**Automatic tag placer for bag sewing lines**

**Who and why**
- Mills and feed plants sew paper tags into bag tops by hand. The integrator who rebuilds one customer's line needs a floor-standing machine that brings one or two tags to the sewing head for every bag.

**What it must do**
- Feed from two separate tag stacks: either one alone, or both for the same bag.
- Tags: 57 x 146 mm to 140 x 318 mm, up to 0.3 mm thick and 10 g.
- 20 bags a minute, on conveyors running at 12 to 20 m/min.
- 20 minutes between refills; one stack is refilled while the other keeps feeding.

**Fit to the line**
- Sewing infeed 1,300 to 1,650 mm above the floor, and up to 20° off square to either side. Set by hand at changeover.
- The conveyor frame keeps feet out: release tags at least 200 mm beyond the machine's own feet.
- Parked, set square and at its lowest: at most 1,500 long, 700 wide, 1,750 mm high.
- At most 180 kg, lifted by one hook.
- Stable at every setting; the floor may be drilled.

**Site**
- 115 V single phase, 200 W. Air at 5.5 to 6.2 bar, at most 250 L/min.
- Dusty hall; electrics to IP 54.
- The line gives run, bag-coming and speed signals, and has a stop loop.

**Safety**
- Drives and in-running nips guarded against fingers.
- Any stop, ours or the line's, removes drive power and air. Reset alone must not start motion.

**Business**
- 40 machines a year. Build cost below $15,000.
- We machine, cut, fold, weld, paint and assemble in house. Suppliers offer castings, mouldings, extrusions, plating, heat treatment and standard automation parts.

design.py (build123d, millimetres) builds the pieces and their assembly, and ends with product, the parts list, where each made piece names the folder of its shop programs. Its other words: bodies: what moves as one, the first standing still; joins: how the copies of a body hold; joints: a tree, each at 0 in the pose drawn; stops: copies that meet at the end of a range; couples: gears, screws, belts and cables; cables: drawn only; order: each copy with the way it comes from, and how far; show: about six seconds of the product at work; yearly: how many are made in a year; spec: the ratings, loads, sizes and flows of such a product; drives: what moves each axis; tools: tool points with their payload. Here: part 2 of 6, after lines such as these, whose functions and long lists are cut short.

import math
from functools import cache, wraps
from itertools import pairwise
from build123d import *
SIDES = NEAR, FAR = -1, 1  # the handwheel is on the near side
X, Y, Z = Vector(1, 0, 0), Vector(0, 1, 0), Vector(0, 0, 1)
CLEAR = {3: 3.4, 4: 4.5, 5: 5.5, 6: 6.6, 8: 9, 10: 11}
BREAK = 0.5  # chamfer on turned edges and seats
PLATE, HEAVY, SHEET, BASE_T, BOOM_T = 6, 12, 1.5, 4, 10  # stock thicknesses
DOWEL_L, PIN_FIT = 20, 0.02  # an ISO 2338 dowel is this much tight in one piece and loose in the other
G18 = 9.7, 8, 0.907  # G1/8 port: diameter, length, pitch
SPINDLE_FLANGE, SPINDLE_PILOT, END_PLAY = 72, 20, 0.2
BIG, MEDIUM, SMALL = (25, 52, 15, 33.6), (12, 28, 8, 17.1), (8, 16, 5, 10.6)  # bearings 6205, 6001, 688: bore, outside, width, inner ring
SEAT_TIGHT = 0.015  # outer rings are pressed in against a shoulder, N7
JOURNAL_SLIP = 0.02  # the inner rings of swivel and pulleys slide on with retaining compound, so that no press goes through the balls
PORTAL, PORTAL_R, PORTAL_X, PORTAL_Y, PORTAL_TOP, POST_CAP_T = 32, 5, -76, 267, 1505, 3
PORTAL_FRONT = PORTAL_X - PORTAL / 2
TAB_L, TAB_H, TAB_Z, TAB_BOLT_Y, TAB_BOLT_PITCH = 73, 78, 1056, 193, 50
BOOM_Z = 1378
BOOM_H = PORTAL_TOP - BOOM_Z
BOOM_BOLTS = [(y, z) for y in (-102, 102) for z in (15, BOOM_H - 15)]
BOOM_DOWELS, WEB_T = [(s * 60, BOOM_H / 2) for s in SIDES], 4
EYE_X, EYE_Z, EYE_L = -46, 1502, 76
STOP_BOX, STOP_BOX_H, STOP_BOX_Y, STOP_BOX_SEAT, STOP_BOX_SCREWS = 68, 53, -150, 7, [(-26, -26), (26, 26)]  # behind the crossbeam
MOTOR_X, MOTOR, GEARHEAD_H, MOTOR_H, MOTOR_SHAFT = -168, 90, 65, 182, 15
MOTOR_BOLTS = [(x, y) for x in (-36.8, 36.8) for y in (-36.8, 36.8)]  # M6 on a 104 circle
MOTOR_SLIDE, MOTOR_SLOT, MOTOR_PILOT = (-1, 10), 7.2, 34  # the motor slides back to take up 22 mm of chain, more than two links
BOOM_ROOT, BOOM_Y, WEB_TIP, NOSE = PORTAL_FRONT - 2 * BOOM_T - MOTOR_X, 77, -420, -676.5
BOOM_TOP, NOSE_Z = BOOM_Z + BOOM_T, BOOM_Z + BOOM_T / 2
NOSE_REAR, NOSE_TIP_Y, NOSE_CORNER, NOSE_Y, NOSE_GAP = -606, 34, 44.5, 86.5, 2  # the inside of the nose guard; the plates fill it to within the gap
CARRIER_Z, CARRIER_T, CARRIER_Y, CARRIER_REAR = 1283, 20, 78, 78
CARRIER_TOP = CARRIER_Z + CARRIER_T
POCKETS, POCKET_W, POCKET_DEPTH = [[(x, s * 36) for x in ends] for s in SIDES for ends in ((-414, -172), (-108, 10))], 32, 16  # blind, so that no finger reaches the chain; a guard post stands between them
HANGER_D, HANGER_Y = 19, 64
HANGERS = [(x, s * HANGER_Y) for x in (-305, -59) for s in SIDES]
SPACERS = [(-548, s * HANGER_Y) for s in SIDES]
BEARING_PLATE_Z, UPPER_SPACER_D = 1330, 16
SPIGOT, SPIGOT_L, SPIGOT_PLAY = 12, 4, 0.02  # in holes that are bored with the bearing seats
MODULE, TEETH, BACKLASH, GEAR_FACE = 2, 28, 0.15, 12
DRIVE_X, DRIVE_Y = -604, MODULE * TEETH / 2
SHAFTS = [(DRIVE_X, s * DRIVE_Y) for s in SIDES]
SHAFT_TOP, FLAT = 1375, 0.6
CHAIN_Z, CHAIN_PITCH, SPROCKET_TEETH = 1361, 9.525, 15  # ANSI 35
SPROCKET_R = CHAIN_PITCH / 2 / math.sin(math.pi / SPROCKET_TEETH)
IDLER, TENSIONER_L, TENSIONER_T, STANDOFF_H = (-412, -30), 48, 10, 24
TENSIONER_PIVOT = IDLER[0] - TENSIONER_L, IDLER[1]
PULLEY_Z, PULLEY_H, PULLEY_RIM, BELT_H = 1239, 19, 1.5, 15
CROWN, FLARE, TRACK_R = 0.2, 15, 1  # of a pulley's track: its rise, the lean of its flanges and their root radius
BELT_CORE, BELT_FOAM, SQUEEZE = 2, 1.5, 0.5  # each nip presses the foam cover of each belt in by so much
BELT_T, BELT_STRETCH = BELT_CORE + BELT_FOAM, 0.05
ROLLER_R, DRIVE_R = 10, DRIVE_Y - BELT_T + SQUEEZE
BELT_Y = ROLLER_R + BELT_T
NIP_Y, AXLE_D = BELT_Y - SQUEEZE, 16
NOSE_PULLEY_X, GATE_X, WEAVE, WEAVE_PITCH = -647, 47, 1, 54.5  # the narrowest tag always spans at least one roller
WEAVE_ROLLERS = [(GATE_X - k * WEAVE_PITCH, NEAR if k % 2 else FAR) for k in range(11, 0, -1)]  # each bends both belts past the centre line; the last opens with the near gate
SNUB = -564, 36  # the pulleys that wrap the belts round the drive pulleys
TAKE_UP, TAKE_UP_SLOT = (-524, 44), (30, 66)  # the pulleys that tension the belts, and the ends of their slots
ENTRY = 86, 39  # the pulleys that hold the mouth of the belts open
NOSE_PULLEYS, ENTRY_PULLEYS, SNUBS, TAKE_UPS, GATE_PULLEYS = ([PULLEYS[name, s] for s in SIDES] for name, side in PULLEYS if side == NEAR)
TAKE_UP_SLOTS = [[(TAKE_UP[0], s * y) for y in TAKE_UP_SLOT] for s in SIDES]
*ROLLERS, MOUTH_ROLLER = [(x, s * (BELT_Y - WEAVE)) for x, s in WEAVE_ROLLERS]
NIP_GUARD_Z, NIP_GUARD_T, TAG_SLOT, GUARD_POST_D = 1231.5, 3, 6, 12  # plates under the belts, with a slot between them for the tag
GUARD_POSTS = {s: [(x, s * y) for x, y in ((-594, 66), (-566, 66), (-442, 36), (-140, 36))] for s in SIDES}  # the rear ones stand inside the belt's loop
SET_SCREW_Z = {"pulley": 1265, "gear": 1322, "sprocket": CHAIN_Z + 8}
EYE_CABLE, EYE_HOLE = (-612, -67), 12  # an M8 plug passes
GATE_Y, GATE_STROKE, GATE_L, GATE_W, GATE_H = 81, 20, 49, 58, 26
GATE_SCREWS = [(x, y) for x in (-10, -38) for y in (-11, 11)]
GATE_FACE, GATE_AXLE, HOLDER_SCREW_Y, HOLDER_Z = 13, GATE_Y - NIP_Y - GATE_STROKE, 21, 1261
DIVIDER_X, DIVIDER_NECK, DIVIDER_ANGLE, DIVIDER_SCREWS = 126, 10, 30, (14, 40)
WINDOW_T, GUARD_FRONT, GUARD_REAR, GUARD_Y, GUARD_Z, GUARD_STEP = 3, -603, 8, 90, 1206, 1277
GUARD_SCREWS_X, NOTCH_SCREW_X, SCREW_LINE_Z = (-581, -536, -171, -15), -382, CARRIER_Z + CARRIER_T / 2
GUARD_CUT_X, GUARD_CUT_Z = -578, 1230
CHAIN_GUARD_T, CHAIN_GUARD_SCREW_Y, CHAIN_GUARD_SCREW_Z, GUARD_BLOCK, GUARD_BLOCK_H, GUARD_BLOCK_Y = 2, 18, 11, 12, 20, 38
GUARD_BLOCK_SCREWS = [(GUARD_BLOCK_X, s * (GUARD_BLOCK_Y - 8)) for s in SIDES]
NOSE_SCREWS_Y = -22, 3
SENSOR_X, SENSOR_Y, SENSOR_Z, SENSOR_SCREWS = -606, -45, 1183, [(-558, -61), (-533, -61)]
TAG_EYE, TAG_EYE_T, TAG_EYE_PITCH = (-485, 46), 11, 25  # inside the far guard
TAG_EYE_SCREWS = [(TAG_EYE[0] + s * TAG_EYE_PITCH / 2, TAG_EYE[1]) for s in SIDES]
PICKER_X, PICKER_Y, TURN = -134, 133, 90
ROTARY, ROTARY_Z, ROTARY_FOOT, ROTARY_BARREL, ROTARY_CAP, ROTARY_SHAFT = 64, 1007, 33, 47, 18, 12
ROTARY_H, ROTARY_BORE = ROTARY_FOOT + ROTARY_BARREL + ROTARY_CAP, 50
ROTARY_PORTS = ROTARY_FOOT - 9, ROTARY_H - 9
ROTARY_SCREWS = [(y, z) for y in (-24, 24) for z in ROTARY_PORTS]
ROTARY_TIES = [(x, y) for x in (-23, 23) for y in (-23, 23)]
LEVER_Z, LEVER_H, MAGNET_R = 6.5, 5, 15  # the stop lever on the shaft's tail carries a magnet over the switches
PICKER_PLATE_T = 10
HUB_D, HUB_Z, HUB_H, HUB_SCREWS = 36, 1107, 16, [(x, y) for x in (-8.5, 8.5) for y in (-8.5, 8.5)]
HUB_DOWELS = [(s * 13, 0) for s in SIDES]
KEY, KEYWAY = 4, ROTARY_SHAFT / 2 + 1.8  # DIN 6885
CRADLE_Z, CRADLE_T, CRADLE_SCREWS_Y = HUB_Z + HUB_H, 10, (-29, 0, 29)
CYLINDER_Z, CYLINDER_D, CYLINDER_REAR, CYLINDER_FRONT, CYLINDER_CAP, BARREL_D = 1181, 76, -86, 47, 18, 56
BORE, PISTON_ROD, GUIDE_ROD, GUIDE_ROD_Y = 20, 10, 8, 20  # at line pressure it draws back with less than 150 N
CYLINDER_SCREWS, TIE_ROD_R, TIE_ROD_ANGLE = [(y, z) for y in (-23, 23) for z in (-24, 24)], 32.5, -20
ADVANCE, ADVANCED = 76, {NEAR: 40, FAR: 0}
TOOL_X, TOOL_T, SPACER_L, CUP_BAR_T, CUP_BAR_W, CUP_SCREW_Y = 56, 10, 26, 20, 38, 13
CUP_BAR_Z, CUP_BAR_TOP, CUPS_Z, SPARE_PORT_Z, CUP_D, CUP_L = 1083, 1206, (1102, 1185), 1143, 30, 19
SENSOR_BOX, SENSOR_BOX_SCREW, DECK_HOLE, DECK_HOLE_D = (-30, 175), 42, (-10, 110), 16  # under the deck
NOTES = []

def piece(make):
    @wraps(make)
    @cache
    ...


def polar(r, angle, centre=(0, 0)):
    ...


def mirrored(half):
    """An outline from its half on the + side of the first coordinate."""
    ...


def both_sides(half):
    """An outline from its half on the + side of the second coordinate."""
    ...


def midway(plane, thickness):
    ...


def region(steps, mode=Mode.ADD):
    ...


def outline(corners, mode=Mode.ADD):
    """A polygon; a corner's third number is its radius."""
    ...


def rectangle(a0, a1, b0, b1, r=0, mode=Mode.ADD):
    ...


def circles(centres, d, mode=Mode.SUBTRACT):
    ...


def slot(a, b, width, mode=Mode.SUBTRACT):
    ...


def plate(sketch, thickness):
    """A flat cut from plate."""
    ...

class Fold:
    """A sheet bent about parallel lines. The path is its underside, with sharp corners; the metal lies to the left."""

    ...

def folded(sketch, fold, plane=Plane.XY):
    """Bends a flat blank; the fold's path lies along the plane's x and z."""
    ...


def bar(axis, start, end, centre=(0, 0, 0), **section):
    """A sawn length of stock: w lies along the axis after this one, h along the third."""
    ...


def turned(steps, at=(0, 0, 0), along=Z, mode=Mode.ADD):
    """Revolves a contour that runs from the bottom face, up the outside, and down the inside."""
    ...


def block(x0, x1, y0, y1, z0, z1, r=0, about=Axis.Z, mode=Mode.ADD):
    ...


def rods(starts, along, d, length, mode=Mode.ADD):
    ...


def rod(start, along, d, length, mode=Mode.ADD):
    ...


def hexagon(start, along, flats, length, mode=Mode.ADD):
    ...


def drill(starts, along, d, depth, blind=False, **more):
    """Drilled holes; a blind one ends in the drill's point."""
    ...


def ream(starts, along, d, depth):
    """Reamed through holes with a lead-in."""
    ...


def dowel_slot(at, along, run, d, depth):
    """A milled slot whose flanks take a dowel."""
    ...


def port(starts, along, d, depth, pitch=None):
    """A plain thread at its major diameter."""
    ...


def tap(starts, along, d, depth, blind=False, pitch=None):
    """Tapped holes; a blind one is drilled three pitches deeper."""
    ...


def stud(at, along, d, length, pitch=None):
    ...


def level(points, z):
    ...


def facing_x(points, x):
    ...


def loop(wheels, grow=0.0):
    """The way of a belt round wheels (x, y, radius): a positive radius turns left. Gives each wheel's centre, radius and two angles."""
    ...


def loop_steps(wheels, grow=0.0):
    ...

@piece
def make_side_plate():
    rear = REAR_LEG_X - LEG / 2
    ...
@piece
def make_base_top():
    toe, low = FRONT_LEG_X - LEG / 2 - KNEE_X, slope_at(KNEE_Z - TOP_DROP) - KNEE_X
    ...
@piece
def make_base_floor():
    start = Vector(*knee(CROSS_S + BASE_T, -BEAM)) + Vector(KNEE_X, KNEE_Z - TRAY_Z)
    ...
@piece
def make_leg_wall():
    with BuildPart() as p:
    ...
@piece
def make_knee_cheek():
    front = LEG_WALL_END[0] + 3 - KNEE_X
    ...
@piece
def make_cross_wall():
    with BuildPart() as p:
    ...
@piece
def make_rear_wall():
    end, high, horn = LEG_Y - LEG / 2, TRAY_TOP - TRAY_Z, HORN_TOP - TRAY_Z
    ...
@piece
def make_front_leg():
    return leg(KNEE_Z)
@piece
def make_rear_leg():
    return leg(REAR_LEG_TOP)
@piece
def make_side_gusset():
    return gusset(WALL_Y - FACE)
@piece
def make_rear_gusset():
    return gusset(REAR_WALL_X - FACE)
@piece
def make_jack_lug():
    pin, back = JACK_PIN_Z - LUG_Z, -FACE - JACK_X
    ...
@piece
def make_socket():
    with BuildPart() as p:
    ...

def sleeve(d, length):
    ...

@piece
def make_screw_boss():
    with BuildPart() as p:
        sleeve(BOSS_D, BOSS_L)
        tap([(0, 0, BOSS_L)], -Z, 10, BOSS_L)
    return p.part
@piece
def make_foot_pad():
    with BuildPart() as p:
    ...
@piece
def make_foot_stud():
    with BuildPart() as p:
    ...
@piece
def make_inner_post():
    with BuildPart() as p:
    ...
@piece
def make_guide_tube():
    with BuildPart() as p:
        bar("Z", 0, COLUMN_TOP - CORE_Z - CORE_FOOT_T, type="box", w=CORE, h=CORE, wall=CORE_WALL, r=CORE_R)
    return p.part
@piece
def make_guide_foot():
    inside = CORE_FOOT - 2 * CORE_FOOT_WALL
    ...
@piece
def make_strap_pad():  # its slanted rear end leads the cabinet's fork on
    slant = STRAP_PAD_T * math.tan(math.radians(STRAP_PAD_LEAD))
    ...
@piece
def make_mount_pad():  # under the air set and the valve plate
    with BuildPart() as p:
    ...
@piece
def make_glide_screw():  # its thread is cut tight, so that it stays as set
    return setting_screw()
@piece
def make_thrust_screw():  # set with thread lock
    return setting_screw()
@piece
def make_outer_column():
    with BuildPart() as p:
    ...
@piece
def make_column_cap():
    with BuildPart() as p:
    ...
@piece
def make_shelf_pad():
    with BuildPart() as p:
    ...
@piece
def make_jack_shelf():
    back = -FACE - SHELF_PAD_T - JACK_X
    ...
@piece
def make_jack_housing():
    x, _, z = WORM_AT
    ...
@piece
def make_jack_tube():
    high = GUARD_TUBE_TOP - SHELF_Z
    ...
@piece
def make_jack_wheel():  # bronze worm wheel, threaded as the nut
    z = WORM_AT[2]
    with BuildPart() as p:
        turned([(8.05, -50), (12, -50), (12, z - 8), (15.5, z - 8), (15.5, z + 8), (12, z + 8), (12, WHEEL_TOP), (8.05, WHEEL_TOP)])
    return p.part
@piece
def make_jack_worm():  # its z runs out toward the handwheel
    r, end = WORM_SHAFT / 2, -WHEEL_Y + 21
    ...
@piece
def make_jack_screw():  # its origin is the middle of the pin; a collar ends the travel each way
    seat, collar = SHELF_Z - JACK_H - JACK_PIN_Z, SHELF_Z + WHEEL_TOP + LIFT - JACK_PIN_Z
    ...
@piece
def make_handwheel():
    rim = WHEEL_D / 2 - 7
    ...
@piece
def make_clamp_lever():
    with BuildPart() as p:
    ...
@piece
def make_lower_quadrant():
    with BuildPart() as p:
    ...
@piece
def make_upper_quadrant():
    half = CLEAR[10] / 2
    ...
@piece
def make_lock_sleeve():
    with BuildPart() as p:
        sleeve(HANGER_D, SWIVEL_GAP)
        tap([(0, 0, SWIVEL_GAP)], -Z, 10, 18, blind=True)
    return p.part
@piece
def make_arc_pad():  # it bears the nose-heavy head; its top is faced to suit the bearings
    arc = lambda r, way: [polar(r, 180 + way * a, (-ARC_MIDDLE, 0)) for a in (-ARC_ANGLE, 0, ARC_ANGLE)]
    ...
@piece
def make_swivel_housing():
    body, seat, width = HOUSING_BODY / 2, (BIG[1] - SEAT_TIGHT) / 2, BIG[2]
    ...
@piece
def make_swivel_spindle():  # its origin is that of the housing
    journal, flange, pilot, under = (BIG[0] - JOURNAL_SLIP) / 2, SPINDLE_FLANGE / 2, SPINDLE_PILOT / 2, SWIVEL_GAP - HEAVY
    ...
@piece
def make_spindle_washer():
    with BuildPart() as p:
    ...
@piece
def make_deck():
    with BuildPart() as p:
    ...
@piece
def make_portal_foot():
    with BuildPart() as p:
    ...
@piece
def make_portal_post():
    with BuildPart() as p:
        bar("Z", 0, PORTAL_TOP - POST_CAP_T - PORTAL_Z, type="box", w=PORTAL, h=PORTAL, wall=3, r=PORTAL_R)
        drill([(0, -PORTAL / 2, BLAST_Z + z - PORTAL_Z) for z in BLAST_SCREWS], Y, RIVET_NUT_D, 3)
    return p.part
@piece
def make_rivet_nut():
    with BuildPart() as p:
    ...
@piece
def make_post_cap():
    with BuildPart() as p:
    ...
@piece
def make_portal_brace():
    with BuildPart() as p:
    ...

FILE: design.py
@piece
def make_picker_tab():
    reach = PORTAL_Y - PORTAL / 2 - TAB_BOLT_Y
    with BuildPart() as p:
        with BuildSketch(midway(Plane.YZ, HEAVY)) as s:
            rectangle(reach - TAB_L, reach, -TAB_H / 2, TAB_H / 2)
        plate(s, HEAVY)
        tap([(-HEAVY / 2, 0, side * TAB_BOLT_PITCH / 2) for side in SIDES], X, 8, HEAVY)
    return p.part


@piece
def make_crossbeam():
    with BuildPart() as p:
        with BuildSketch(Plane.YZ) as s:
            rectangle(-PORTAL_Y - PORTAL / 2, PORTAL_Y + PORTAL / 2, 0, BOOM_H, 2)
        plate(s, BOOM_T)
        tap(facing_x(BOOM_BOLTS, 0), X, 8, BOOM_T)
        ream(facing_x(BOOM_DOWELS, 0), X, 8 - PIN_FIT, BOOM_T)
        tap([(BOOM_T, STOP_BOX_Y + y, BOOM_H / 2 + z) for y, z in STOP_BOX_SCREWS], -X, 4, 6, blind=True)
    return p.part


@piece
def make_eye_plate():
    with BuildPart() as p:
        with BuildSketch(Plane.XY.offset(-HEAVY)) as s:
            outline(both_sides([(0, 32), (EYE_L, 32, 6)]))
        plate(s, HEAVY)
        tap([(EYE_X - PORTAL_FRONT, 0, 0)], -Z, 12, HEAVY)
    return p.part


@piece
def make_eye_gusset():
    with BuildPart() as p:
        with BuildSketch(midway(Plane.XZ, PLATE)) as s:
            outline([(0, -6), (0, -56), (EYE_L - 6, -18), (EYE_L - 6, 0), (6, 0)])
        plate(s, PLATE)
    return p.part


@piece
def make_eye_bolt():  # DIN 580 M12
    with BuildPart() as p:
        with Locations(Pos(0, 0, 27.5) * Rot(0, 90, 0)):
            Torus(20.5, 5.5)
        turned([(0, 0), (15, 0), (15, 4), (9, 10), (0, 10)])
        stud((0, 0, 0), -Z, 12, 20.5)
    return p.part


# The boom
@piece
def make_boom_flange():
    with BuildPart() as p:
        with BuildSketch(Plane.YZ) as s:
            rectangle(-114, 114, 0, BOOM_H, 2)
            rectangle(-38, 38, 26, BOOM_H - 22, 10, Mode.SUBTRACT)  # lightening, behind the motor
        plate(s, BOOM_T)
        drill(facing_x(BOOM_BOLTS, 0), X, CLEAR[8], BOOM_T)
        ream([(BOOM_T, *BOOM_DOWELS[0])], -X, 8 + PIN_FIT, BOOM_T)
        dowel_slot((BOOM_T, *BOOM_DOWELS[1]), -X, Y, 8, BOOM_T)
    return p.part


def nose(edge, tip_gap):
    """The far half of a plate's outline inside the nose guard."""
    return [(NOSE_REAR, edge, 1), (NOSE_REAR, NOSE_Y - NOSE_GAP, 1), (NOSE + NOSE_CORNER + 1, NOSE_Y - NOSE_GAP), (NOSE + tip_gap, NOSE_TIP_Y - 3 + tip_gap)]


@piece
def make_boom_plate():
    with BuildPart() as p:
        with BuildSketch() as s:
            outline(both_sides([(BOOM_ROOT, BOOM_Y), *nose(BOOM_Y, 0)]))
            for (x, y), width in (((0, 0), MOTOR_PILOT + 1), *((at, MOTOR_SLOT) for at in MOTOR_BOLTS)):
                slot(*((x + dx, y) for dx in MOTOR_SLIDE), width)
        plate(s, BOOM_T)
        drill(level(HANGERS + SPACERS, BOOM_T), -Z, CLEAR[8], BOOM_T)
        drill([(*EYE_CABLE, BOOM_T)], -Z, EYE_HOLE, BOOM_T)
        tap([(NOSE, y, BOOM_T / 2) for y in NOSE_SCREWS_Y], X, 5, 12, blind=True)
    return p.part


@piece
def make_boom_web():
    with BuildPart() as p:
        with BuildSketch(midway(Plane.XZ, WEB_T)) as s:
            outline([(WEB_TIP, 0), (BOOM_ROOT, 0), (BOOM_ROOT, BOOM_H - 1), (WEB_TIP, 3)])
        plate(s, WEB_T)
    return p.part


@piece
def make_hanger():
    high = BOOM_Z - CARRIER_TOP
    with BuildPart() as p:
        sleeve(HANGER_D, high)
        tap([(0, 0, high)], -Z, 8, 18, blind=True)
        tap([(0, 0, 0)], Z, 8, 18, blind=True)
    return p.part


def spacer(d, length, top):
    """A spacer with a spigot below, and one on top if asked."""
    pilot = (SPIGOT - SPIGOT_PLAY) / 2
    upper = [(pilot, length), (pilot, length + SPIGOT_L, BREAK), (0, length + SPIGOT_L)] if top else [(0, length)]
    high = upper[-1][1]
    with BuildPart() as p:
        turned([(0, -SPIGOT_L), (pilot, -SPIGOT_L, BREAK), (pilot, 0), (d / 2, 0, BREAK), (d / 2, length, BREAK), *upper])
        drill([(0, 0, high)], -Z, 8.5, high + SPIGOT_L)
    return p.part


@piece
def make_lower_spacer():
    return spacer(HANGER_D, BEARING_PLATE_Z - CARRIER_TOP, True)


@piece
def make_upper_spacer():
    return spacer(UPPER_SPACER_D, BOOM_Z - BEARING_PLATE_Z - HEAVY, False)


# The gearmotor stands on its mounting face
def octagon(half, corner):
    outline(mirrored([(half - corner, -half, 3), (half, corner - half, 3), (half, half - corner, 3), (half - corner, half, 3)]))


FAN_COVER_Z, FAN_COVER_CORNER = MOTOR_H - 45, 50
MOTOR_GLAND = -MOTOR / 2 - 50, 0, GEARHEAD_H + 25


@piece
def make_gearmotor():
    with BuildPart() as p:
        block(-MOTOR / 2, MOTOR / 2, -MOTOR / 2, MOTOR / 2, 0, GEARHEAD_H, 6)
        with BuildSketch(Plane.XY.offset(GEARHEAD_H)):
            octagon(MOTOR / 2, 20)
        extrude(amount=FAN_COVER_Z - GEARHEAD_H)
        with BuildSketch(Plane.XY.offset(FAN_COVER_Z)):
            octagon(MOTOR / 2 + 1, 21)
        with BuildSketch(Plane.XY.offset(MOTOR_H)):
            octagon(MOTOR / 2 - 1, 20)
        loft()
        for r in (14, 22, 30):  # fan grille
            turned([(r, MOTOR_H - 2), (r + 4, MOTOR_H - 2), (r + 4, MOTOR_H), (r, MOTOR_H)], mode=Mode.SUBTRACT)
        rod((0, 0, 0), -Z, MOTOR_PILOT, 5)
        for angle in range(45, 360, 90):  # flutes in the cover's corners, each with its screw
            rod((*polar(FAN_COVER_CORNER + 3, angle), FAN_COVER_Z + 14), Z, 13, MOTOR_H, Mode.SUBTRACT)
            turned([(0, 0), (3.5, 0), (3.5, 2.5, 1), (0, 2.5)], (*polar(FAN_COVER_CORNER - 1, angle), FAN_COVER_Z + 7), Vector(*polar(1, angle)))
        turned([(0, -5), (MOTOR_SHAFT / 2 + 0.03, -5), (MOTOR_SHAFT / 2 + 0.03, 20), (25.5, 20), (25.5, 30.2), (0, 30.2)], mode=Mode.SUBTRACT)
        rods(level(MOTOR_BOLTS, 0), Z, CLEAR[6], GEARHEAD_H, Mode.SUBTRACT)
        rods(level(MOTOR_BOLTS, GEARHEAD_H), Z, 13, MOTOR_H, Mode.SUBTRACT)
    return p.part


@piece
def make_motor_shaft():
    r = MOTOR_SHAFT / 2
    with BuildPart() as p:
        turned([(0, -38), (r, -38, BREAK), (r, 20.1), (25, 20.1), (25, 30.1), (0, 30.1)])
        block(r - FLAT, r, -r, r, -38, -10, mode=Mode.SUBTRACT)
    return p.part


@piece
def make_terminal_box():
    x, _, z = MOTOR_GLAND
    half, low, top, seam = 29, GEARHEAD_H + 2, FAN_COVER_Z - 1, x + 14
    screws = [(x, side * (half - 6), high) for side in SIDES for high in (low + 6, top - 6)]
    with BuildPart() as p:
        block(x, seam, -half, half, low, top, 3, Axis.X)  # lid
        block(seam, seam + 1, 1 - half, half - 1, low + 1, top - 1, 2, Axis.X)
        block(seam + 1, -MOTOR / 2, -half, half, low, top, 3, Axis.X)
        rods(screws, X, 7, 3, Mode.SUBTRACT)
        rods([(x + 1, y, high) for _, y, high in screws], X, 5.5, 2)
        hexagon(MOTOR_GLAND, -X, 22, 6)
        turned([(0, 6), (10, 6), (10, 18), (7, 24), (0, 24)], MOTOR_GLAND, -X)
    return p.part


# The chain drive
CHAIN_WHEELS = [(0, 0, SPROCKET_R), (*SHAFTS[1], SPROCKET_R), (*IDLER, SPROCKET_R)]


@cache
def chain_pins():
    """The pins along the chain, each with the direction that points out of the loop."""
    arcs, runs = loop(CHAIN_WHEELS), []
    for (c, r, a, b), (c2, _, a2, _) in pairwise([*arcs, arcs[0]]):
        runs.append((math.radians(b - a) * r, lambda f, c=c, r=r, a=a, b=b: (polar(r, a + (b - a) * f, c), a + (b - a) * f)))
        runs.append((math.dist(c, c2), lambda f, p=Vector(*polar(r, b, c)), q=Vector(*polar(r, a2, c2)), b=b: (tuple(p + (q - p) * f)[:2], b)))
    length = sum(run[0] for run in runs)
    links, pins = round(length / CHAIN_PITCH), []
    for k in range(2 * links):
        rest = k * length / links / 2
        for span, at in runs:
            if rest < span:
                pins.append(at(rest / span))
                break
            rest -= span
    return pins[::2], pins[1::2]


def sprocket_angle(centre, near=0):
    """The turn, close to a given one, at which a sprocket takes the chain's rollers."""
    seated = [a for p, a in chain_pins()[0] if math.dist(p, centre) < SPROCKET_R + 0.001]
    step = 360 / SPROCKET_TEETH
    return near + (seated[len(seated) // 2] - near + step / 2) % step - step / 2


@piece
def make_chain():
    pins, waists = chain_pins()
    side = lambda way: [[polar(2.9 * way, a, p), polar(4.4 * way, b, q), polar(2.9 * way, c, r)] for (p, a), (q, b), (r, c) in zip([waists[-1], *waists], pins, waists)]
    with BuildPart() as p:
        with BuildSketch(Plane.XY.offset(2.4), Plane.XY.offset(-5.4)):
            region(side(1))
            region(side(-1), Mode.SUBTRACT)
        extrude(amount=3)
        rods([(*at, -2.4) for at, _ in pins], Z, 5.08, 4.8)
    return p.part


def sprocket_teeth(phase=0):
    step = 360 / SPROCKET_TEETH
    with BuildSketch(midway(Plane.XY, 4.3)) as s:
        region([part for k in range(SPROCKET_TEETH) for a in [k * step + phase] for part in (
            [polar(2.85, a + t, polar(SPROCKET_R, a)) for t in (-115, -180, -245)], [polar(SPROCKET_R + 2.4, a + step / 2 - 1)], [polar(SPROCKET_R + 2.4, a + step / 2 + 1)])])
    extrude(s.sketch, amount=4.3)


def sprocket(bore, phase):
    high = SET_SCREW_Z["sprocket"] - CHAIN_Z
    with BuildPart() as p:
        sprocket_teeth(phase)
        turned([(0, 0), (15, 0), (15, 2 * high - 2, 1), (0, 2 * high - 2)])
        rod((0, 0, -3), Z, bore + 0.02, 20, Mode.SUBTRACT)
        port([(15, 0, high)], -X, 5, 16 - bore / 2)
    return p.part


SHAFT_ANGLES = -90 + 180 / TEETH, 90  # the near gear's gap takes the far gear's tooth


@piece
def make_motor_sprocket():
    return sprocket(MOTOR_SHAFT, sprocket_angle((0, 0), 90) - 90)


@piece
def make_shaft_sprocket():
    return sprocket(MEDIUM[0], sprocket_angle(SHAFTS[1], SHAFT_ANGLES[1]) - SHAFT_ANGLES[1])


NUT_H = {4: 3.2, 5: 4.7, 6: 5.2, 8: 6.8, 10: 8.4, 12: 10.8}
TENSIONER_Z = CARRIER_TOP + NUT_H[8]
IDLER_SEAT = TENSIONER_Z + TENSIONER_T + STANDOFF_H - CHAIN_Z
IDLER_TOP = 4


@piece
def make_idler_sprocket():
    with BuildPart() as p:
        sprocket_teeth()
        rod((0, 0, IDLER_SEAT + 1), Z, 30, -IDLER_SEAT - 1)
        turned([(0, IDLER_SEAT), (7.03, IDLER_SEAT), (7.03, -12.1), (10.03, -12.1), (10.03, -3.9), (7.03, -3.9), (7.03, IDLER_TOP), (0, IDLER_TOP)], mode=Mode.SUBTRACT)
    return p.part


@piece
def make_idler_ring():
    with BuildPart() as p:
        turned([(4.1, IDLER_SEAT), (7, IDLER_SEAT), (7, -12), (10, -12), (10, -4), (7, -4), (7, IDLER_TOP), (4.1, IDLER_TOP)])
    return p.part


@piece
def make_tensioner_arm():
    ends = [(0, 0), (TENSIONER_L, 0)]
    with BuildPart() as p:
        with BuildSketch() as s:
            rectangle(0, TENSIONER_L, -8, 8)
            circles(ends, 28, Mode.ADD)
        plate(s, TENSIONER_T)
        drill(level(ends, TENSIONER_T), -Z, 8.4, TENSIONER_T)
    return p.part


@piece
def make_tensioner_standoff():
    with BuildPart() as p:
        bar("Z", 0, STANDOFF_H, type="hex", af=17)
        tap([(0, 0, STANDOFF_H)], -Z, 8, STANDOFF_H)
    return p.part


# The carrier
GATES = [Pos(GATE_X, side * GATE_Y) * Rot(0, 0, -90 * side) for side in SIDES]  # x along the stroke
WINGS = [Pos(DIVIDER_X, side * DIVIDER_NECK) * Rot(0, 0, side * DIVIDER_ANGLE) for side in SIDES]
SHAFT_SEAT, SEAT_SHOULDER = MEDIUM[1] - SEAT_TIGHT, 23


def spot(frame, *point):
    return (frame * Pos(*point)).position


def heading(frame, way):
    return spot(frame, *way) - frame.position


def seats(centres, z, way, d, deep):
    """Bored seats with a lead-in, sunk from a face."""
    for at in level(centres, z):
        turned([(0, 0), (d / 2 + BREAK, 0), (d / 2, BREAK), (d / 2, deep), (0, deep)], at, way, Mode.SUBTRACT)


@piece
def make_carrier_plate():
    ear, wedge = GATE_Y + GATE_L, polar(54, DIVIDER_ANGLE, (DIVIDER_X, DIVIDER_NECK))
    front, (lobe_x, lobe_y) = GATE_X - GATE_W / 2 - 2, (v + 10 for v in ENTRY)
    with BuildPart() as p:
        with BuildSketch() as s:
            outline(both_sides([(*wedge, 3), (DIVIDER_X, DIVIDER_NECK), (lobe_x, DIVIDER_NECK, 8), (lobe_x, lobe_y, 8), (CARRIER_REAR, lobe_y, 4),
                                (CARRIER_REAR, ear, 2), (front, ear, 2), (front, CARRIER_Y, 3), *nose(CARRIER_Y, NOSE_GAP)]))
            circles(SHAFTS, SEAT_SHOULDER)
        plate(s, CARRIER_T)
        seats(SHAFTS, CARRIER_T, -Z, SHAFT_SEAT, MEDIUM[2])
        seats(SPACERS, CARRIER_T, -Z, SPIGOT, SPIGOT_L + BREAK)
        with BuildSketch(Plane.XY.offset(CARRIER_T)):
            for ends in POCKETS:
                slot(*ends, POCKET_W, Mode.ADD)
        extrude(amount=-POCKET_DEPTH, mode=Mode.SUBTRACT)
        with BuildSketch():
            for ends in TAKE_UP_SLOTS:
                slot(*ends, CLEAR[5], Mode.ADD)
        extrude(amount=CARRIER_T, mode=Mode.SUBTRACT)
        drill(level(HANGERS, CARRIER_T), -Z, CLEAR[8], CARRIER_T)
        drill([(*EYE_CABLE, CARRIER_T)], -Z, EYE_HOLE, CARRIER_T)
        drill([spot(gate, x, y, CARRIER_T) for gate in GATES for x, y in GATE_SCREWS], -Z, CLEAR[5], CARRIER_T)
        tap(level(SPACERS + [TENSIONER_PIVOT], CARRIER_T), -Z, 8, CARRIER_T)
        tap(level(NOSE_PULLEYS + ENTRY_PULLEYS + SNUBS + ROLLERS + GUARD_POSTS[NEAR] + GUARD_POSTS[FAR], 0), Z, 5, 12, blind=True)
        tap(level(GUARD_BLOCK_SCREWS, CARRIER_T), -Z, 4, 11, blind=True)
        for side, wing in zip(SIDES, WINGS):
            tap([(x, side * CARRIER_Y, CARRIER_T / 2) for x in (*GUARD_SCREWS_X, NOTCH_SCREW_X)], -side * Y, 6, 14, blind=True)
            tap([spot(wing, x, 0, CARRIER_T / 2) for x in DIVIDER_SCREWS], heading(wing, -side * Y), 4, 8, blind=True)
    return p.part


@piece
def make_bearing_plate():  # its origin lies between the drive shafts
    rear = SPACERS[0][0] + 16 - DRIVE_X
    own = lambda points: [(x - DRIVE_X, y) for x, y in points]
    with BuildPart() as p:
        with BuildSketch() as s:
            outline(both_sides([(rear, BOOM_Y, 4), (-18, BOOM_Y, 4), (-28, 44, 10)]))
            circles(own(SHAFTS), SEAT_SHOULDER)
        plate(s, HEAVY)
        seats(own(SHAFTS), 0, Z, SHAFT_SEAT, MEDIUM[2])
        drill(level(own(SPACERS), 0), Z, CLEAR[8], HEAVY)
        seats(own(SPACERS), 0, Z, SPIGOT, HEAVY)
        drill(level(own([EYE_CABLE]), 0), Z, EYE_HOLE, HEAVY)
    return p.part


SHAFT_FLAT_L, SHAFT_COLLAR, SHAFT_COLLAR_L, SHAFT_SLIP = 10, 16, 10, 0.03
COLLAR_TOP, SLIP_START = CARRIER_TOP - MEDIUM[2] - PULLEY_Z, CARRIER_TOP + 2 - PULLEY_Z


@piece
def make_drive_shaft():  # pressed into its lower bearing up to the collar; the upper bearing slips on with retaining compound
    r, slip, collar, under, high = MEDIUM[0] / 2, (MEDIUM[0] - SHAFT_SLIP) / 2, SHAFT_COLLAR / 2, COLLAR_TOP - SHAFT_COLLAR_L, SHAFT_TOP - PULLEY_Z
    with BuildPart() as p:
        turned([(0, 0), (r, 0, BREAK), (r, under), (collar, under, BREAK), (collar, COLLAR_TOP, BREAK), (r, COLLAR_TOP), (r, SLIP_START), (slip, SLIP_START), (slip, high, BREAK), (0, high)])
        for z in SET_SCREW_Z.values():
            block(r - FLAT, r, -r, r, z - PULLEY_Z - SHAFT_FLAT_L / 2, z - PULLEY_Z + SHAFT_FLAT_L / 2, mode=Mode.SUBTRACT)
    return p.part


def involute_teeth():
    pitch, base = MODULE * TEETH / 2, MODULE * TEETH / 2 * math.cos(math.radians(20))
    root, tip = pitch - 1.25 * MODULE, pitch + MODULE
    roll = lambda r: math.degrees(math.tan(a := math.acos(base / r)) - a)
    half = lambda r: 90 / TEETH - math.degrees(BACKLASH / 2 / pitch) + roll(pitch) - roll(r)
    flank = lambda a, way: [polar(r, a + way * half(r)) for r in (base + 0.1, pitch, tip)]
    region([step for k in range(TEETH) for a in [360 * k / TEETH] for step in (
        [polar(root, a - half(base) - 0.7)], flank(a, -1), flank(a, 1)[::-1], [polar(root, a + half(base) + 0.7)])])


GEAR_H, GEAR_HUB, GEAR_COLLAR = BEARING_PLATE_Z - CARRIER_TOP - END_PLAY, 30, 1  # its collars lie between the inner rings


@piece
def make_gear():
    bore, tip, top = MEDIUM[0] / 2 + 0.01, MODULE * (TEETH + 2) / 2, GEAR_COLLAR + GEAR_FACE
    with BuildPart() as p:
        turned([(bore, 0, BREAK), (8, 0), (8, GEAR_COLLAR), (tip, GEAR_COLLAR), (tip, top), (GEAR_HUB / 2, top), (GEAR_HUB / 2, GEAR_H - GEAR_COLLAR, BREAK),
                (8, GEAR_H - GEAR_COLLAR), (8, GEAR_H), (bore, GEAR_H, BREAK)])
        with BuildSketch():
            involute_teeth()
        extrude(amount=GEAR_H, mode=Mode.INTERSECT)
        tap([(GEAR_HUB / 2, 0, SET_SCREW_Z["gear"] - CARRIER_TOP)], -X, 5, GEAR_HUB / 2 - bore + 1)
    return p.part


def belt_track(r):
    """Cuts a crowned track between two flared flanges."""
    root, out, third = r - CROWN, r + PULLEY_RIM + 2, (PULLEY_H - 2 * PULLEY_RIM) / 3
    half = [(out, PULLEY_RIM - (out - root) * math.tan(math.radians(FLARE))), (root, PULLEY_RIM, TRACK_R), (r, PULLEY_RIM + third)]
    NOTES[-1]["track"] = corners = [*half, *((a, PULLEY_H - z, *rest) for a, z, *rest in reversed(half))]
    with BuildSketch(Plane.XZ) as s:
        outline(corners)
    revolve(s.sketch, Axis.Z, mode=Mode.SUBTRACT)


@piece
def make_drive_pulley():
    bore, lip, hub, top = MEDIUM[0] / 2 + 0.01, DRIVE_R + PULLEY_RIM, 14, 2 * (SET_SCREW_Z["pulley"] - PULLEY_Z) - PULLEY_H
    with BuildPart() as p:
        turned([(bore, 0, BREAK), (lip, 0), (lip, PULLEY_H), (hub, PULLEY_H), (hub, top, BREAK), (bore, top, BREAK)])
        belt_track(DRIVE_R)
        tap([(hub, 0, SET_SCREW_Z["pulley"] - PULLEY_Z)], -X, 5, hub - bore + 1)
    return p.part


@piece
def make_end_pulley():
    seat, lip, width = (SMALL[1] - SEAT_TIGHT) / 2, ROLLER_R + PULLEY_RIM, SMALL[2]
    with BuildPart() as p:
        turned([(seat, 0, 0.3), (lip, 0), (lip, PULLEY_H), (seat, PULLEY_H, 0.3), (seat, PULLEY_H - width), (seat - 1, PULLEY_H - width), (seat - 1, width), (seat, width)])
        belt_track(ROLLER_R)
    return p.part


@piece
def make_backing_roller():
    bore, lip = SMALL[0] / 2 + 0.05, ROLLER_R + PULLEY_RIM
    with BuildPart() as p:
        turned([(bore, 0, 0.3), (lip, 0), (lip, PULLEY_H), (bore, PULLEY_H, 0.3)])
        belt_track(ROLLER_R)
    return p.part


SLEEVE_D = SMALL[0] + 2.5  # its shoulder touches the inner ring only


def roller_sleeve(top, d=SLEEVE_D):
    journal, shoulder, high = (SMALL[0] - JOURNAL_SLIP) / 2, SLEEVE_D / 2, top - PULLEY_Z
    step = [(shoulder, PULLEY_H + 1), (d / 2, PULLEY_H + 1, 0.3)] * (d > SLEEVE_D)
    with BuildPart() as p:
        turned([(0, -END_PLAY), (journal, -END_PLAY, 0.3), (journal, PULLEY_H), (shoulder, PULLEY_H), *step, (d / 2, high, 0.3), (0, high)])
        drill([(0, 0, -END_PLAY)], Z, 5.2, high + END_PLAY)
    return p.part


@piece
def make_pulley_sleeve():
    return roller_sleeve(CARRIER_Z, AXLE_D)


@piece
def make_roller_sleeve():
    return roller_sleeve(CARRIER_Z)


@piece
def make_gate_sleeve():
    return roller_sleeve(HOLDER_Z)

def belt_wheels(side):
    """What a belt's back runs round; along their inner runs the two belts lie on each other."""
    own, other = ROLLER_R, -ROLLER_R - 2 * BELT_T
    pinch = (DRIVE_X, -DRIVE_Y, DRIVE_R - 2 * DRIVE_Y) if side == WEAVE_ROLLERS[0][1] else (DRIVE_X, DRIVE_Y, DRIVE_R)
    wheels = [(NOSE_PULLEY_X, NIP_Y, own), pinch]
    wheels += [(x, side * s * (BELT_Y - WEAVE), own if s == side else other) for x, s in WEAVE_ROLLERS]
    return wheels + [(GATE_X, NIP_Y, own), (*ENTRY, own), (*TAKE_UP, own), (*SNUB, -ROLLER_R - BELT_T), (DRIVE_X, DRIVE_Y, DRIVE_R)]


def belt_length(side):
    """Unstretched, along the middle of the core, to the next 5 mm."""
    arcs = loop(belt_wheels(side), BELT_CORE / 2)
    fitted = sum(math.radians(b - a) * r + math.dist(polar(r, b, c), polar(r2, a2, c2)) for (c, r, a, b), (c2, r2, a2, _) in pairwise([*arcs, arcs[0]]))
    return 5 * round(fitted / (1 + BELT_STRETCH) / 5)


def belt(side):
    flipped = lambda steps: [[(x, side * y) for x, y in step] for step in steps]
    with BuildPart() as p:
        with BuildSketch():
            region(flipped(loop_steps(belt_wheels(side), BELT_T)))
            region(flipped(loop_steps(belt_wheels(side))), Mode.SUBTRACT)
        extrude(amount=BELT_H)
    return p.part


@piece
def make_near_belt():
    return belt(NEAR)


@piece
def make_far_belt():
    return belt(FAR)


# A gate: a guided cylinder whose pulley presses its belt to the centre line. Its origin is on the top of its front face
GATE_RODS = [(y, -GATE_H / 2) for y in (-20.5, 20.5)]
GATE_PORT = -38, 0, -GATE_H


@piece
def make_gate_cylinder():
    with BuildPart() as p:
        block(-GATE_L, 0, -GATE_W / 2, GATE_W / 2, -GATE_H, 0, 2, Axis.X)
        rods(facing_x(GATE_RODS, -GATE_L), X, 8.06, GATE_L, Mode.SUBTRACT)
        rods(facing_x(GATE_RODS, -GATE_L), X, 11, 2, Mode.SUBTRACT)
        turned([(0, -GATE_L + 8), (6, -GATE_L + 8), (6, -12), (3.03, -12), (3.03, 0), (0, 0)], (0, 0, -GATE_H / 2), X, Mode.SUBTRACT)
        rod((-GATE_L, 0, -GATE_H / 2), X, 15, 2, Mode.SUBTRACT)
        for y in (-11.5, 11.5):  # switch grooves
            rod((-GATE_L, y, 1 - GATE_H), X, 4, GATE_L, Mode.SUBTRACT)
        port(level(GATE_SCREWS, 0), -Z, 5, 12)
        port([GATE_PORT], Z, 5, 5.5)
    return p.part


@piece
def make_gate_slide():
    with BuildPart() as p:
        block(GATE_FACE - 8, GATE_FACE, 1 - GATE_W / 2, GATE_W / 2 - 1, 2 - GATE_H, -2, 2, Axis.X)
        rods(facing_x(GATE_RODS, -GATE_L + 4), X, 8, GATE_L + 2)
        turned([(0, -GATE_L + 8.5), (5.97, -GATE_L + 8.5), (5.97, -12.5 - GATE_STROKE), (3, -12.5 - GATE_STROKE), (3, 6), (0, 6)], (0, 0, -GATE_H / 2), X)
        port([(GATE_FACE, side * HOLDER_SCREW_Y, -GATE_H / 2) for side in SIDES], -X, 4, 8)
    return p.part


def holder(fingers):
    """Its origin is the gate pulley's axis; each finger carries a pulley or roller."""
    back, half = GATE_FACE - GATE_AXLE, GATE_W / 2 - 1
    front, end = back + 10, max(half, fingers[-1][1] + 9)
    corners = [(back, end), (back, -half), (front, -half)]
    for x, y in fingers:
        corners += [(front, y - 9, 4), (x + 8, y - 9, 6), (x + 8, y + 9, 6), (front, y + 9, 4)]
    with BuildPart() as p:
        with BuildSketch() as s:
            outline(corners + [(front, end)] if end == half else corners[:-1])
        plate(s, CARRIER_T)
        tap(level(fingers, 0), Z, 5, 14, blind=True)
        drill([(back, side * HOLDER_SCREW_Y, CARRIER_Z - GATE_H / 2 - HOLDER_Z) for side in SIDES], X, CLEAR[4], 10)
    return p.part


@piece
def make_gate_holder():
    return holder([(0, 0)])


@piece
def make_long_holder():
    return holder([(0, 0), (WEAVE - SQUEEZE, WEAVE_PITCH)])


@piece
def make_divider_wing():  # leads the tag's top edge into the mouth
    with BuildPart() as p:
        with BuildSketch(midway(Plane.XZ, SHEET)) as s:
            outline([(0, 12, 2), (0, -75, 2), (14, -75, 3), (38, -40, 3), (80, -40, 3), (80, 12, 3)])
            circles([(x, 0) for x in DIVIDER_SCREWS], CLEAR[4])
        plate(s, SHEET)
    return p.part


@piece
def make_nip_guard():  # closes a belt from below, from the nose to the first fixed roller; the take-up's screw moves in its slot
    tip, front, tail, edge = NOSE_PULLEY_X - 21, DRIVE_X - 8, GATE_X - 92, TAG_SLOT / 2
    cable, wide = -EYE_CABLE[1] - 8, CARRIER_Y - 2
    with BuildPart() as p:
        with BuildSketch(midway(Plane.XY, NIP_GUARD_T)) as s:
            outline([(tip, edge, 2), (tail - 15, edge, 10), (tail, edge + 5, 2), (tail, wide - 16, 3), (tail - 55, wide, 3), (GUARD_FRONT, wide, 3),
                     (GUARD_FRONT, cable, 3), (front, cable, 3), (front, cable - 7, 2), (tip + 28, cable - 7, 3), (tip, 36, 3)])
            circles(GUARD_POSTS[FAR], CLEAR[5])
            slot(*TAKE_UP_SLOTS[1], 12)
        plate(s, NIP_GUARD_T)
    return p.part


@piece
def make_guard_post():
    high = CARRIER_Z - NIP_GUARD_Z - NIP_GUARD_T
    with BuildPart() as p:
        sleeve(GUARD_POST_D, high)
        drill([(0, 0, high)], -Z, CLEAR[5], high)
    return p.part


# Guards: their heights count from the line of screws
@piece
def make_window():
    low, top, under = CARRIER_Z - SCREW_LINE_Z, BOOM_TOP - SCREW_LINE_Z, BOOM_Z - SCREW_LINE_Z - 0.5
    with BuildPart() as p:
        with BuildSketch(midway(Plane.XZ, WINDOW_T)) as s:
            outline([(GUARD_FRONT, low, 2), (GUARD_REAR, low, 2), (GUARD_REAR, under, 2), (WEB_TIP - 5, under, 4), (WEB_TIP - 5, top, 2), (GUARD_FRONT, top, 2)])
        plate(s, WINDOW_T)
        drill([(x, -WINDOW_T / 2, 0) for x in (*GUARD_SCREWS_X, NOTCH_SCREW_X)], Y, 7.5, WINDOW_T)  # room to grow when warm
    return p.part


@piece
def make_chain_guard():  # clear; it closes the chain's room behind the windows
    wide = CARRIER_Y + WINDOW_T
    fold = Fold([(GUARD_REAR + 1, -wide), (BOOM_ROOT, -wide), (BOOM_ROOT, wide), (GUARD_REAR + 1, wide)], CHAIN_GUARD_T, 10)
    with BuildPart() as p:
        with BuildSketch(mode=Mode.PRIVATE) as s:
            rectangle(0, fold.length, CARRIER_TOP - BOOM_Z + 1, -0.5, 2)
            circles([(fold.length / 2 + side * CHAIN_GUARD_SCREW_Y, -CHAIN_GUARD_SCREW_Z) for side in SIDES], 5)
        folded(s, fold, Plane((0, 0, 0), X, Y))
    return p.part


@piece
def make_guard_block():
    with BuildPart() as p:
        bar("Y", -GUARD_BLOCK_Y, GUARD_BLOCK_Y, (0, 0, GUARD_BLOCK_H / 2), type="rect", w=GUARD_BLOCK_H, h=GUARD_BLOCK)
        drill([(0, y, GUARD_BLOCK_H) for _, y in GUARD_BLOCK_SCREWS], -Z, CLEAR[4], GUARD_BLOCK_H)
        tap([(GUARD_BLOCK / 2, side * CHAIN_GUARD_SCREW_Y, CHAIN_GUARD_SCREW_Z) for side in SIDES], -X, 4, GUARD_BLOCK)
    return p.part


def side_guard(side):
    face, top, step, low = CARRIER_Y + WINDOW_T + SHEET, CARRIER_TOP - SCREW_LINE_Z, GUARD_STEP - SCREW_LINE_Z, GUARD_Z - SCREW_LINE_Z
    fold = Fold([(-face, top), (-face, step), (-GUARD_Y, step - GUARD_Y + face), (-GUARD_Y, low), (-25, low)], SHEET, 3)
    high = lambda z: fold.along(2, GUARD_Z - z)
    relief, notch = GUARD_REAR - 38, 20
    corners = [(0, GUARD_FRONT, 1), (high(GUARD_CUT_Z), GUARD_FRONT, 2), (high(GUARD_CUT_Z), GUARD_CUT_X, 1), (fold.length, GUARD_CUT_X, 3), (fold.length, relief, 3),
               (high(GUARD_Z + 10), relief, 1), (high(GUARD_Z + 10), GUARD_REAR, 2), (0, GUARD_REAR, 1)]
    if side == NEAR:
        corners += [(0, NOTCH_SCREW_X + 27), (notch, NOTCH_SCREW_X + 27, 1), (notch, NOTCH_SCREW_X - 41, 1), (0, NOTCH_SCREW_X - 41)]
    with BuildPart() as p:
        with BuildSketch(mode=Mode.PRIVATE) as s:
            outline([(u, side * x, *r) for u, x, *r in corners])
            for x in GUARD_SCREWS_X if side == NEAR else (*GUARD_SCREWS_X, NOTCH_SCREW_X):
                slot((top - 1, side * x), (top + 6, side * x), CLEAR[6])
            circles([(fold.along(3, GUARD_Y - side * y), side * x) for x, y in (SENSOR_SCREWS if side == NEAR else TAG_EYE_SCREWS)], CLEAR[4])
        folded(s, fold, Plane((0, 0, 0), -side * Y, Z))
    return p.part


@piece
def make_near_guard():
    return side_guard(NEAR)


@piece
def make_far_guard():
    return side_guard(FAR)


@piece
def make_nose_guard():  # its origin is on the boom's nose, between the plate's faces
    fold = Fold(both_sides([(NOSE_REAR - NOSE, -NOSE_Y), (NOSE_CORNER, -NOSE_Y), (0, -NOSE_TIP_Y)]), SHEET, 4)
    chin, foot, leg = NOSE_Z - CARRIER_Z, NOSE_Z - GUARD_CUT_Z - 1, fold.along(1, 5)
    with BuildPart() as p:
        with BuildSketch(mode=Mode.PRIVATE) as s:
            outline([(0, -8, 1), (0, foot, 2), (leg, foot, 1), (leg, chin, 22), (fold.length, chin, 2), (fold.length, -8, 1)])
            for y in NOSE_SCREWS_Y:
                slot((fold.length / 2 + y, 0), (fold.length / 2 + y, 7), CLEAR[5])
        folded(s, fold, Plane((0, 0, 0), X, Y))
    return p.part


BRACKET_T = 2


@piece
def make_sensor_bracket():  # its origin is the sensor's axis
    under = GUARD_Z - BRACKET_T - SENSOR_Z
    fold = Fold([(-28, under), (0, under), (0, -18)], BRACKET_T, BRACKET_T)
    front, rear, eye = GUARD_CUT_X + 4 - SENSOR_X, 96, fold.along(1, under)
    with BuildPart() as p:
        with BuildSketch(mode=Mode.PRIVATE) as s:
            outline([(0, -front, 3), (fold.along(1, 5), -front, 1), (fold.along(1, 5), 22, 3), (fold.length, 22, 8), (fold.length, -rear, 4), (0, -rear, 3)])
            circles([(eye, 0)], 18.5)
            circles([(y - SENSOR_Y + 28, SENSOR_X - x) for x, y in SENSOR_SCREWS], CLEAR[4])
        folded(s, fold, Plane((0, 0, 0), Y, Z))
    return p.part


EYE_PLUG, PLUG_TAIL, PLUG_WAY = (0, 12, -32), 16, Vector(-1, 0.5, 0.5).normalized()  # its tail stays clear of the passing tag


@piece
def make_photo_eye():  # M18 nose; it looks toward the near side
    with BuildPart() as p:
        block(-10, 10, BRACKET_T, 32, -17, 12, 3, Axis.Y)
        stud((0, BRACKET_T, 0), -Y, 18, 16, 1)
        rod((0, -14, 0), Y, 13, 1, Mode.SUBTRACT)  # lens
        rod(EYE_PLUG, Z, 9, 16)
        rod(EYE_PLUG, Z, 12, 8)
        port([EYE_PLUG], Z, 8, 6, 1)
    return p.part


TAG_EYE_TAIL = -TAG_EYE_PITCH / 2 - 12, 4, TAG_EYE_T / 2


@piece
def make_tag_eye():  # it looks at the tag's way, under the belts
    half = TAG_EYE_PITCH / 2 + 5
    with BuildPart() as p:
        block(-half, half, -6, 16, 0, TAG_EYE_T, 2)
        rods([(side * 5, 16, TAG_EYE_T / 2) for side in SIDES], -Y, 7, 1, Mode.SUBTRACT)  # lenses
        rod(TAG_EYE_TAIL, X, 5, 8)
        port([(side * TAG_EYE_PITCH / 2, 0, 0) for side in SIDES], Z, 4, 9)
    return p.part


def cable_bush(hole, bore):  # slit, to go round a laid cable
    with BuildPart() as p:
        turned([(bore / 2, -9, 0.5), (hole / 2, -9, 0.5), (hole / 2, 0), (hole / 2 + 1.5, 0), (hole / 2 + 1.5, 1.5), (bore / 2, 1.5, 1)])
    return p.part


@piece
def make_cable_bush():
    return cable_bush(EYE_HOLE, 7)


@piece
def make_deck_bush():
    return cable_bush(DECK_HOLE_D, 12)


@piece
def make_eye_nut():
    with BuildPart() as p:
        hexagon((0, 0, 0), Z, 24, 4)
        port([(0, 0, 0)], Z, 18, 4, 1)
    return p.part


@piece
def make_eye_plug():
    with BuildPart() as p:
        turned([(0, -15), (6, -15, 2), (6, 0), (0, 0)])
        turned([(0, 0), (5, 0), (3, PLUG_TAIL), (0, PLUG_TAIL)], (0, 0, -8), PLUG_WAY)
        stud((0, 0, 0), Z, 8, 5, 1)
    return p.part


# A picker: a vane actuator turns a cradle, whose guided cylinder carries the cups
@piece
def make_picker_plate():  # its origin is behind the middle of the actuator's foot
    bolts = TAB_BOLT_Y - PICKER_Y
    with BuildPart() as p:
        with BuildSketch(midway(Plane.YZ, PICKER_PLATE_T)) as s:
            rectangle(-33, 87, -2, ROTARY_H + 1, 1)
            for z0, z1 in ((12, 35), (61, 86)):
                slot((bolts, z0), (bolts, z1), CLEAR[8])
        plate(s, PICKER_PLATE_T)
        drill(facing_x(ROTARY_SCREWS, -PICKER_PLATE_T / 2), X, CLEAR[5], PICKER_PLATE_T)
    return p.part


def rotary_cap(z0, z1, port_z):
    half = ROTARY / 2
    block(-half, half, -half, half, z0, z1, 3)
    port([(-half, 0, port_z)], X, *G18)
    port([(half, y, z) for y, z in ROTARY_SCREWS if z == port_z], -X, 5, 12)
    rods(level(ROTARY_TIES, z0 or z1), -Z if z0 else Z, 5, ROTARY_BARREL / 2)  # tie bolts


@piece
def make_turn_foot():
    with BuildPart() as p:
        rotary_cap(0, ROTARY_FOOT, ROTARY_PORTS[0])
        rod((0, 0, LEVER_Z), Z, ROTARY_SHAFT + 0.06, ROTARY_FOOT, Mode.SUBTRACT)
        rod((0, 0, LEVER_Z - 0.5), Z, 2 * MAGNET_R + 10, LEVER_H + 1, Mode.SUBTRACT)
        port([(*polar(MAGNET_R, angle), 0) for angle in (-TURN, 0, TURN)], Z, 5, 5.5)
        for side in SIDES:  # stop screws with their lock nuts
            hexagon((-ROTARY / 2, side * 20, 9), -X, 13, 5)
            rod((-ROTARY / 2, side * 20, 9), -X, 8, 14)
    return p.part


@piece
def make_turn_cap():
    with BuildPart() as p:
        rotary_cap(ROTARY_H - ROTARY_CAP, ROTARY_H, ROTARY_PORTS[1])
        rod((0, 0, ROTARY_H), -Z, ROTARY_SHAFT + 0.06, ROTARY_CAP, Mode.SUBTRACT)
    return p.part


@piece
def make_turn_actuator():
    with BuildPart() as p:
        with BuildSketch(Plane.XY.offset(ROTARY_FOOT)):
            Circle(30)
            with Locations(*ROTARY_TIES):
                RectangleRounded(16, 16, 5)
            circles(ROTARY_TIES, 5)
            circles([(0, 0)], ROTARY_BORE)
            rectangle(-26, -ROTARY_SHAFT / 2 - 0.2, -4, 4)  # fixed vane
        extrude(amount=ROTARY_BARREL)
    return p.part


HUB_SET_Z = 8


@piece
def make_turn_shaft():
    r, top = ROTARY_SHAFT / 2, HUB_Z + HUB_H - 0.5 - ROTARY_Z
    with BuildPart() as p:
        turned([(0, LEVER_Z), (r, LEVER_Z), (r, top, BREAK), (0, top)])
        block(0, MAGNET_R + 4, -3, 3, LEVER_Z, LEVER_Z + LEVER_H)
        block(0, 24.5, -3, 3, ROTARY_FOOT + 0.1, ROTARY_FOOT + ROTARY_BARREL - 0.1)  # vane
        block(-r, r, -r, FLAT - r, ROTARY_H + 3, top, mode=Mode.SUBTRACT)
        block(0, KEYWAY - 0.3, 0.01 - KEY / 2, KEY / 2 - 0.01, ROTARY_H + 3, top - 1)  # its key
    return p.part


SWITCH_L = 12


@piece
def make_position_switch():
    with BuildPart() as p:
        stud((0, 0, 0), -Z, 5, 5)
        hexagon((0, 0, 0), Z, 8, 3)
        rod((0, 0, 0), Z, 5, SWITCH_L)
    return p.part


@piece
def make_picker_hub():
    bore = ROTARY_SHAFT / 2 + 0.01
    with BuildPart() as p:
        turned([(bore, 0, BREAK), (HUB_D / 2, 0, BREAK), (HUB_D / 2, HUB_H, BREAK), (bore, HUB_H, BREAK)])
        block(0, KEYWAY, -KEY / 2, KEY / 2, 0, HUB_H, mode=Mode.SUBTRACT)
        tap(level(HUB_SCREWS, HUB_H), -Z, 5, HUB_H)
        ream(level(HUB_DOWELS, HUB_H), -Z, 4 - PIN_FIT, HUB_H)
        tap([(0, -HUB_D / 2, HUB_SET_Z)], Y, 5, HUB_D / 2 - bore + 1)
    return p.part


@piece
def make_cradle_base():
    with BuildPart() as p:
        bar("X", CYLINDER_REAR, CYLINDER_FRONT, (0, 0, CRADLE_T / 2), type="rect", w=CYLINDER_D, h=CRADLE_T)
        drill(level(HUB_SCREWS, CRADLE_T), -Z, CLEAR[5], CRADLE_T)
        ream([(*HUB_DOWELS[0], 0)], Z, 4 + PIN_FIT, CRADLE_T)
        dowel_slot((*HUB_DOWELS[1], 0), Z, X, 4, CRADLE_T)
        for x, way in ((CYLINDER_REAR, X), (CYLINDER_FRONT, -X)):
            tap([(x, y, CRADLE_T / 2) for y in CRADLE_SCREWS_Y], way, 4, 12, blind=True)
    return p.part


CRADLE_TIES = [(y, CYLINDER_Z + z - CRADLE_Z) for y, z in CYLINDER_SCREWS if z < 0]


@piece
def make_cradle_end():
    with BuildPart() as p:
        with BuildSketch(Plane.YZ) as s:
            rectangle(-CYLINDER_D / 2, CYLINDER_D / 2, 0, 41, 1)
        plate(s, PLATE)
        drill([(0, y, CRADLE_T / 2) for y in CRADLE_SCREWS_Y], X, CLEAR[4], PLATE)
        drill(facing_x(CRADLE_TIES, 0), X, CLEAR[5], PLATE)
    return p.part


GUIDE_RODS, PISTON_REAR = [(s * GUIDE_ROD_Y, 0) for s in SIDES], CYLINDER_REAR + CYLINDER_CAP + 0.5
PISTON_L = CYLINDER_FRONT - CYLINDER_CAP - 0.5 - ADVANCE - PISTON_REAR
CYLINDER_SWITCHES = [(PISTON_REAR + PISTON_L / 2 + out, 34, 0) for out in (0, ADVANCE)]  # over the magnet in a guide rod's tail, at home and out
CYLINDER_PORTS = [(x, CYLINDER_D / 2 - 1, 0) for x in (CYLINDER_REAR + CYLINDER_CAP / 2, CYLINDER_FRONT - CYLINDER_CAP / 2)]


@piece
def make_advance_cylinder():  # its barrel is a profile with the bore in the middle and a chamber for each guide rod
    rear, front, r = CYLINDER_REAR + CYLINDER_CAP, CYLINDER_FRONT - CYLINDER_CAP, CYLINDER_D / 2
    ties = [polar(TIE_ROD_R, TIE_ROD_ANGLE + angle) for angle in range(0, 360, 90)]
    with BuildPart() as p:
        turned([(0, CYLINDER_REAR), (r, CYLINDER_REAR, 1), (r, rear, 1), (BARREL_D / 2, rear), (BARREL_D / 2, front), (r, front, 1), (r, CYLINDER_FRONT, 1), (0, CYLINDER_FRONT)], along=X)
        rods(facing_x(ties, rear), X, 7, front - rear)
        rods(facing_x(ties, CYLINDER_REAR), X, 7.5, 3.5, Mode.SUBTRACT)  # the tie bolts' sunk heads
        rods(facing_x(ties, CYLINDER_REAR + 0.5), X, 6.5, 3)
        for at in facing_x(ties, CYLINDER_REAR):
            hexagon(at, X, 3, 3, Mode.SUBTRACT)
        rods(CYLINDER_SWITCHES, -Y, 10, 8)
        port(CYLINDER_SWITCHES, -Y, 5, 6)
        with BuildSketch(Plane.YZ.offset(rear)):
            Circle(BARREL_D / 2 - 3)
            Circle(BORE / 2 + 3, mode=Mode.SUBTRACT)
            Rectangle(3, BARREL_D, mode=Mode.SUBTRACT)
            Circle(BORE / 2)
        extrude(amount=front - rear, mode=Mode.SUBTRACT)
        rod((front, 0, 0), X, PISTON_ROD + 0.06, CYLINDER_CAP, Mode.SUBTRACT)
        rods(facing_x(GUIDE_RODS, front), X, GUIDE_ROD + 0.06, CYLINDER_CAP, Mode.SUBTRACT)
        port(facing_x(CYLINDER_SCREWS, CYLINDER_REAR), X, 5, 12)
        port(facing_x(CYLINDER_SCREWS, CYLINDER_FRONT), -X, 5, 12)
        rods(CYLINDER_PORTS, Y, 15.5, 2, Mode.SUBTRACT)
        port(CYLINDER_PORTS, -Y, *G18)
    return p.part


@piece
def make_advance_piston():
    with BuildPart() as p:
        rod((PISTON_REAR, 0, 0), X, BORE - 0.06, PISTON_L)
        rod((PISTON_REAR, 0, 0), X, PISTON_ROD, TOOL_X - PISTON_REAR)
        stud((TOOL_X, 0, 0), X, 6, TOOL_T - 1)
    return p.part


@piece
def make_guide_rod():
    with BuildPart() as p:
        rod((PISTON_REAR, 0, 0), X, GUIDE_ROD, TOOL_X - PISTON_REAR)
        stud((TOOL_X, 0, 0), X, 5, TOOL_T - 1)
    return p.part


@piece
def make_tool_plate():
    with BuildPart() as p:
        turned([(0, 0), (28, 0, 1), (28, TOOL_T, 1), (0, TOOL_T)], along=X)
        port([(0, side * CUP_SCREW_Y, 0) for side in SIDES], X, 5, TOOL_T)
        port([(0, 0, 0)], X, 6, TOOL_T)
        port(facing_x(GUIDE_RODS, 0), X, 5, TOOL_T)
    return p.part


@piece
def make_cup_spacer():
    with BuildPart() as p:
        bar("X", 0, SPACER_L, type="rect", w=CUP_BAR_W, h=CUP_BAR_T)
        drill([(0, side * CUP_SCREW_Y, 0) for side in SIDES], X, CLEAR[5], SPACER_L)
    return p.part


@piece
def make_cup_bar():  # a gallery runs up from the vacuum port to the cups
    with BuildPart() as p:
        bar("Z", 0, CUP_BAR_TOP - CUP_BAR_Z, type="rect", w=CUP_BAR_T, h=CUP_BAR_W)
        drill([(0, 0, 0)], Z, 9, CUPS_Z[1] + 3 - CUP_BAR_Z, blind=True, tap=10, tap_depth=10, pitch=1)
        port([(0, 0, 0)], Z, 10, 10, 1)
        tap([(CUP_BAR_T / 2, 0, z - CUP_BAR_Z) for z in (*CUPS_Z, SPARE_PORT_Z)], -X, 5, 7)
        drill([(CUP_BAR_T / 2, side * CUP_SCREW_Y, CYLINDER_Z - CUP_BAR_Z) for side in SIDES], -X, CLEAR[5], CUP_BAR_T)
    return p.part


@piece
def make_suction_cup():
    r = CUP_D / 2
    with BuildPart() as p:
        turned([(0, 0), (5.5, 0), (5.5, 6), (r - 2, 9), (r - 2, 10), (8.5, 13), (r, CUP_L - 1), (r, CUP_L), (r - 1, CUP_L), (7, 14), (0, 14)])
        stud((0, 0, 0), -Z, 5, 5)
        rod((0, 0, -5), Z, 2.5, CUP_L, Mode.SUBTRACT)
    return p.part


# Push-in fittings: the thread points to -z
ELBOW_MOUTH, STRAIGHT_MOUTH = Vector(20, 0, 10), Vector(0, 0, 18)
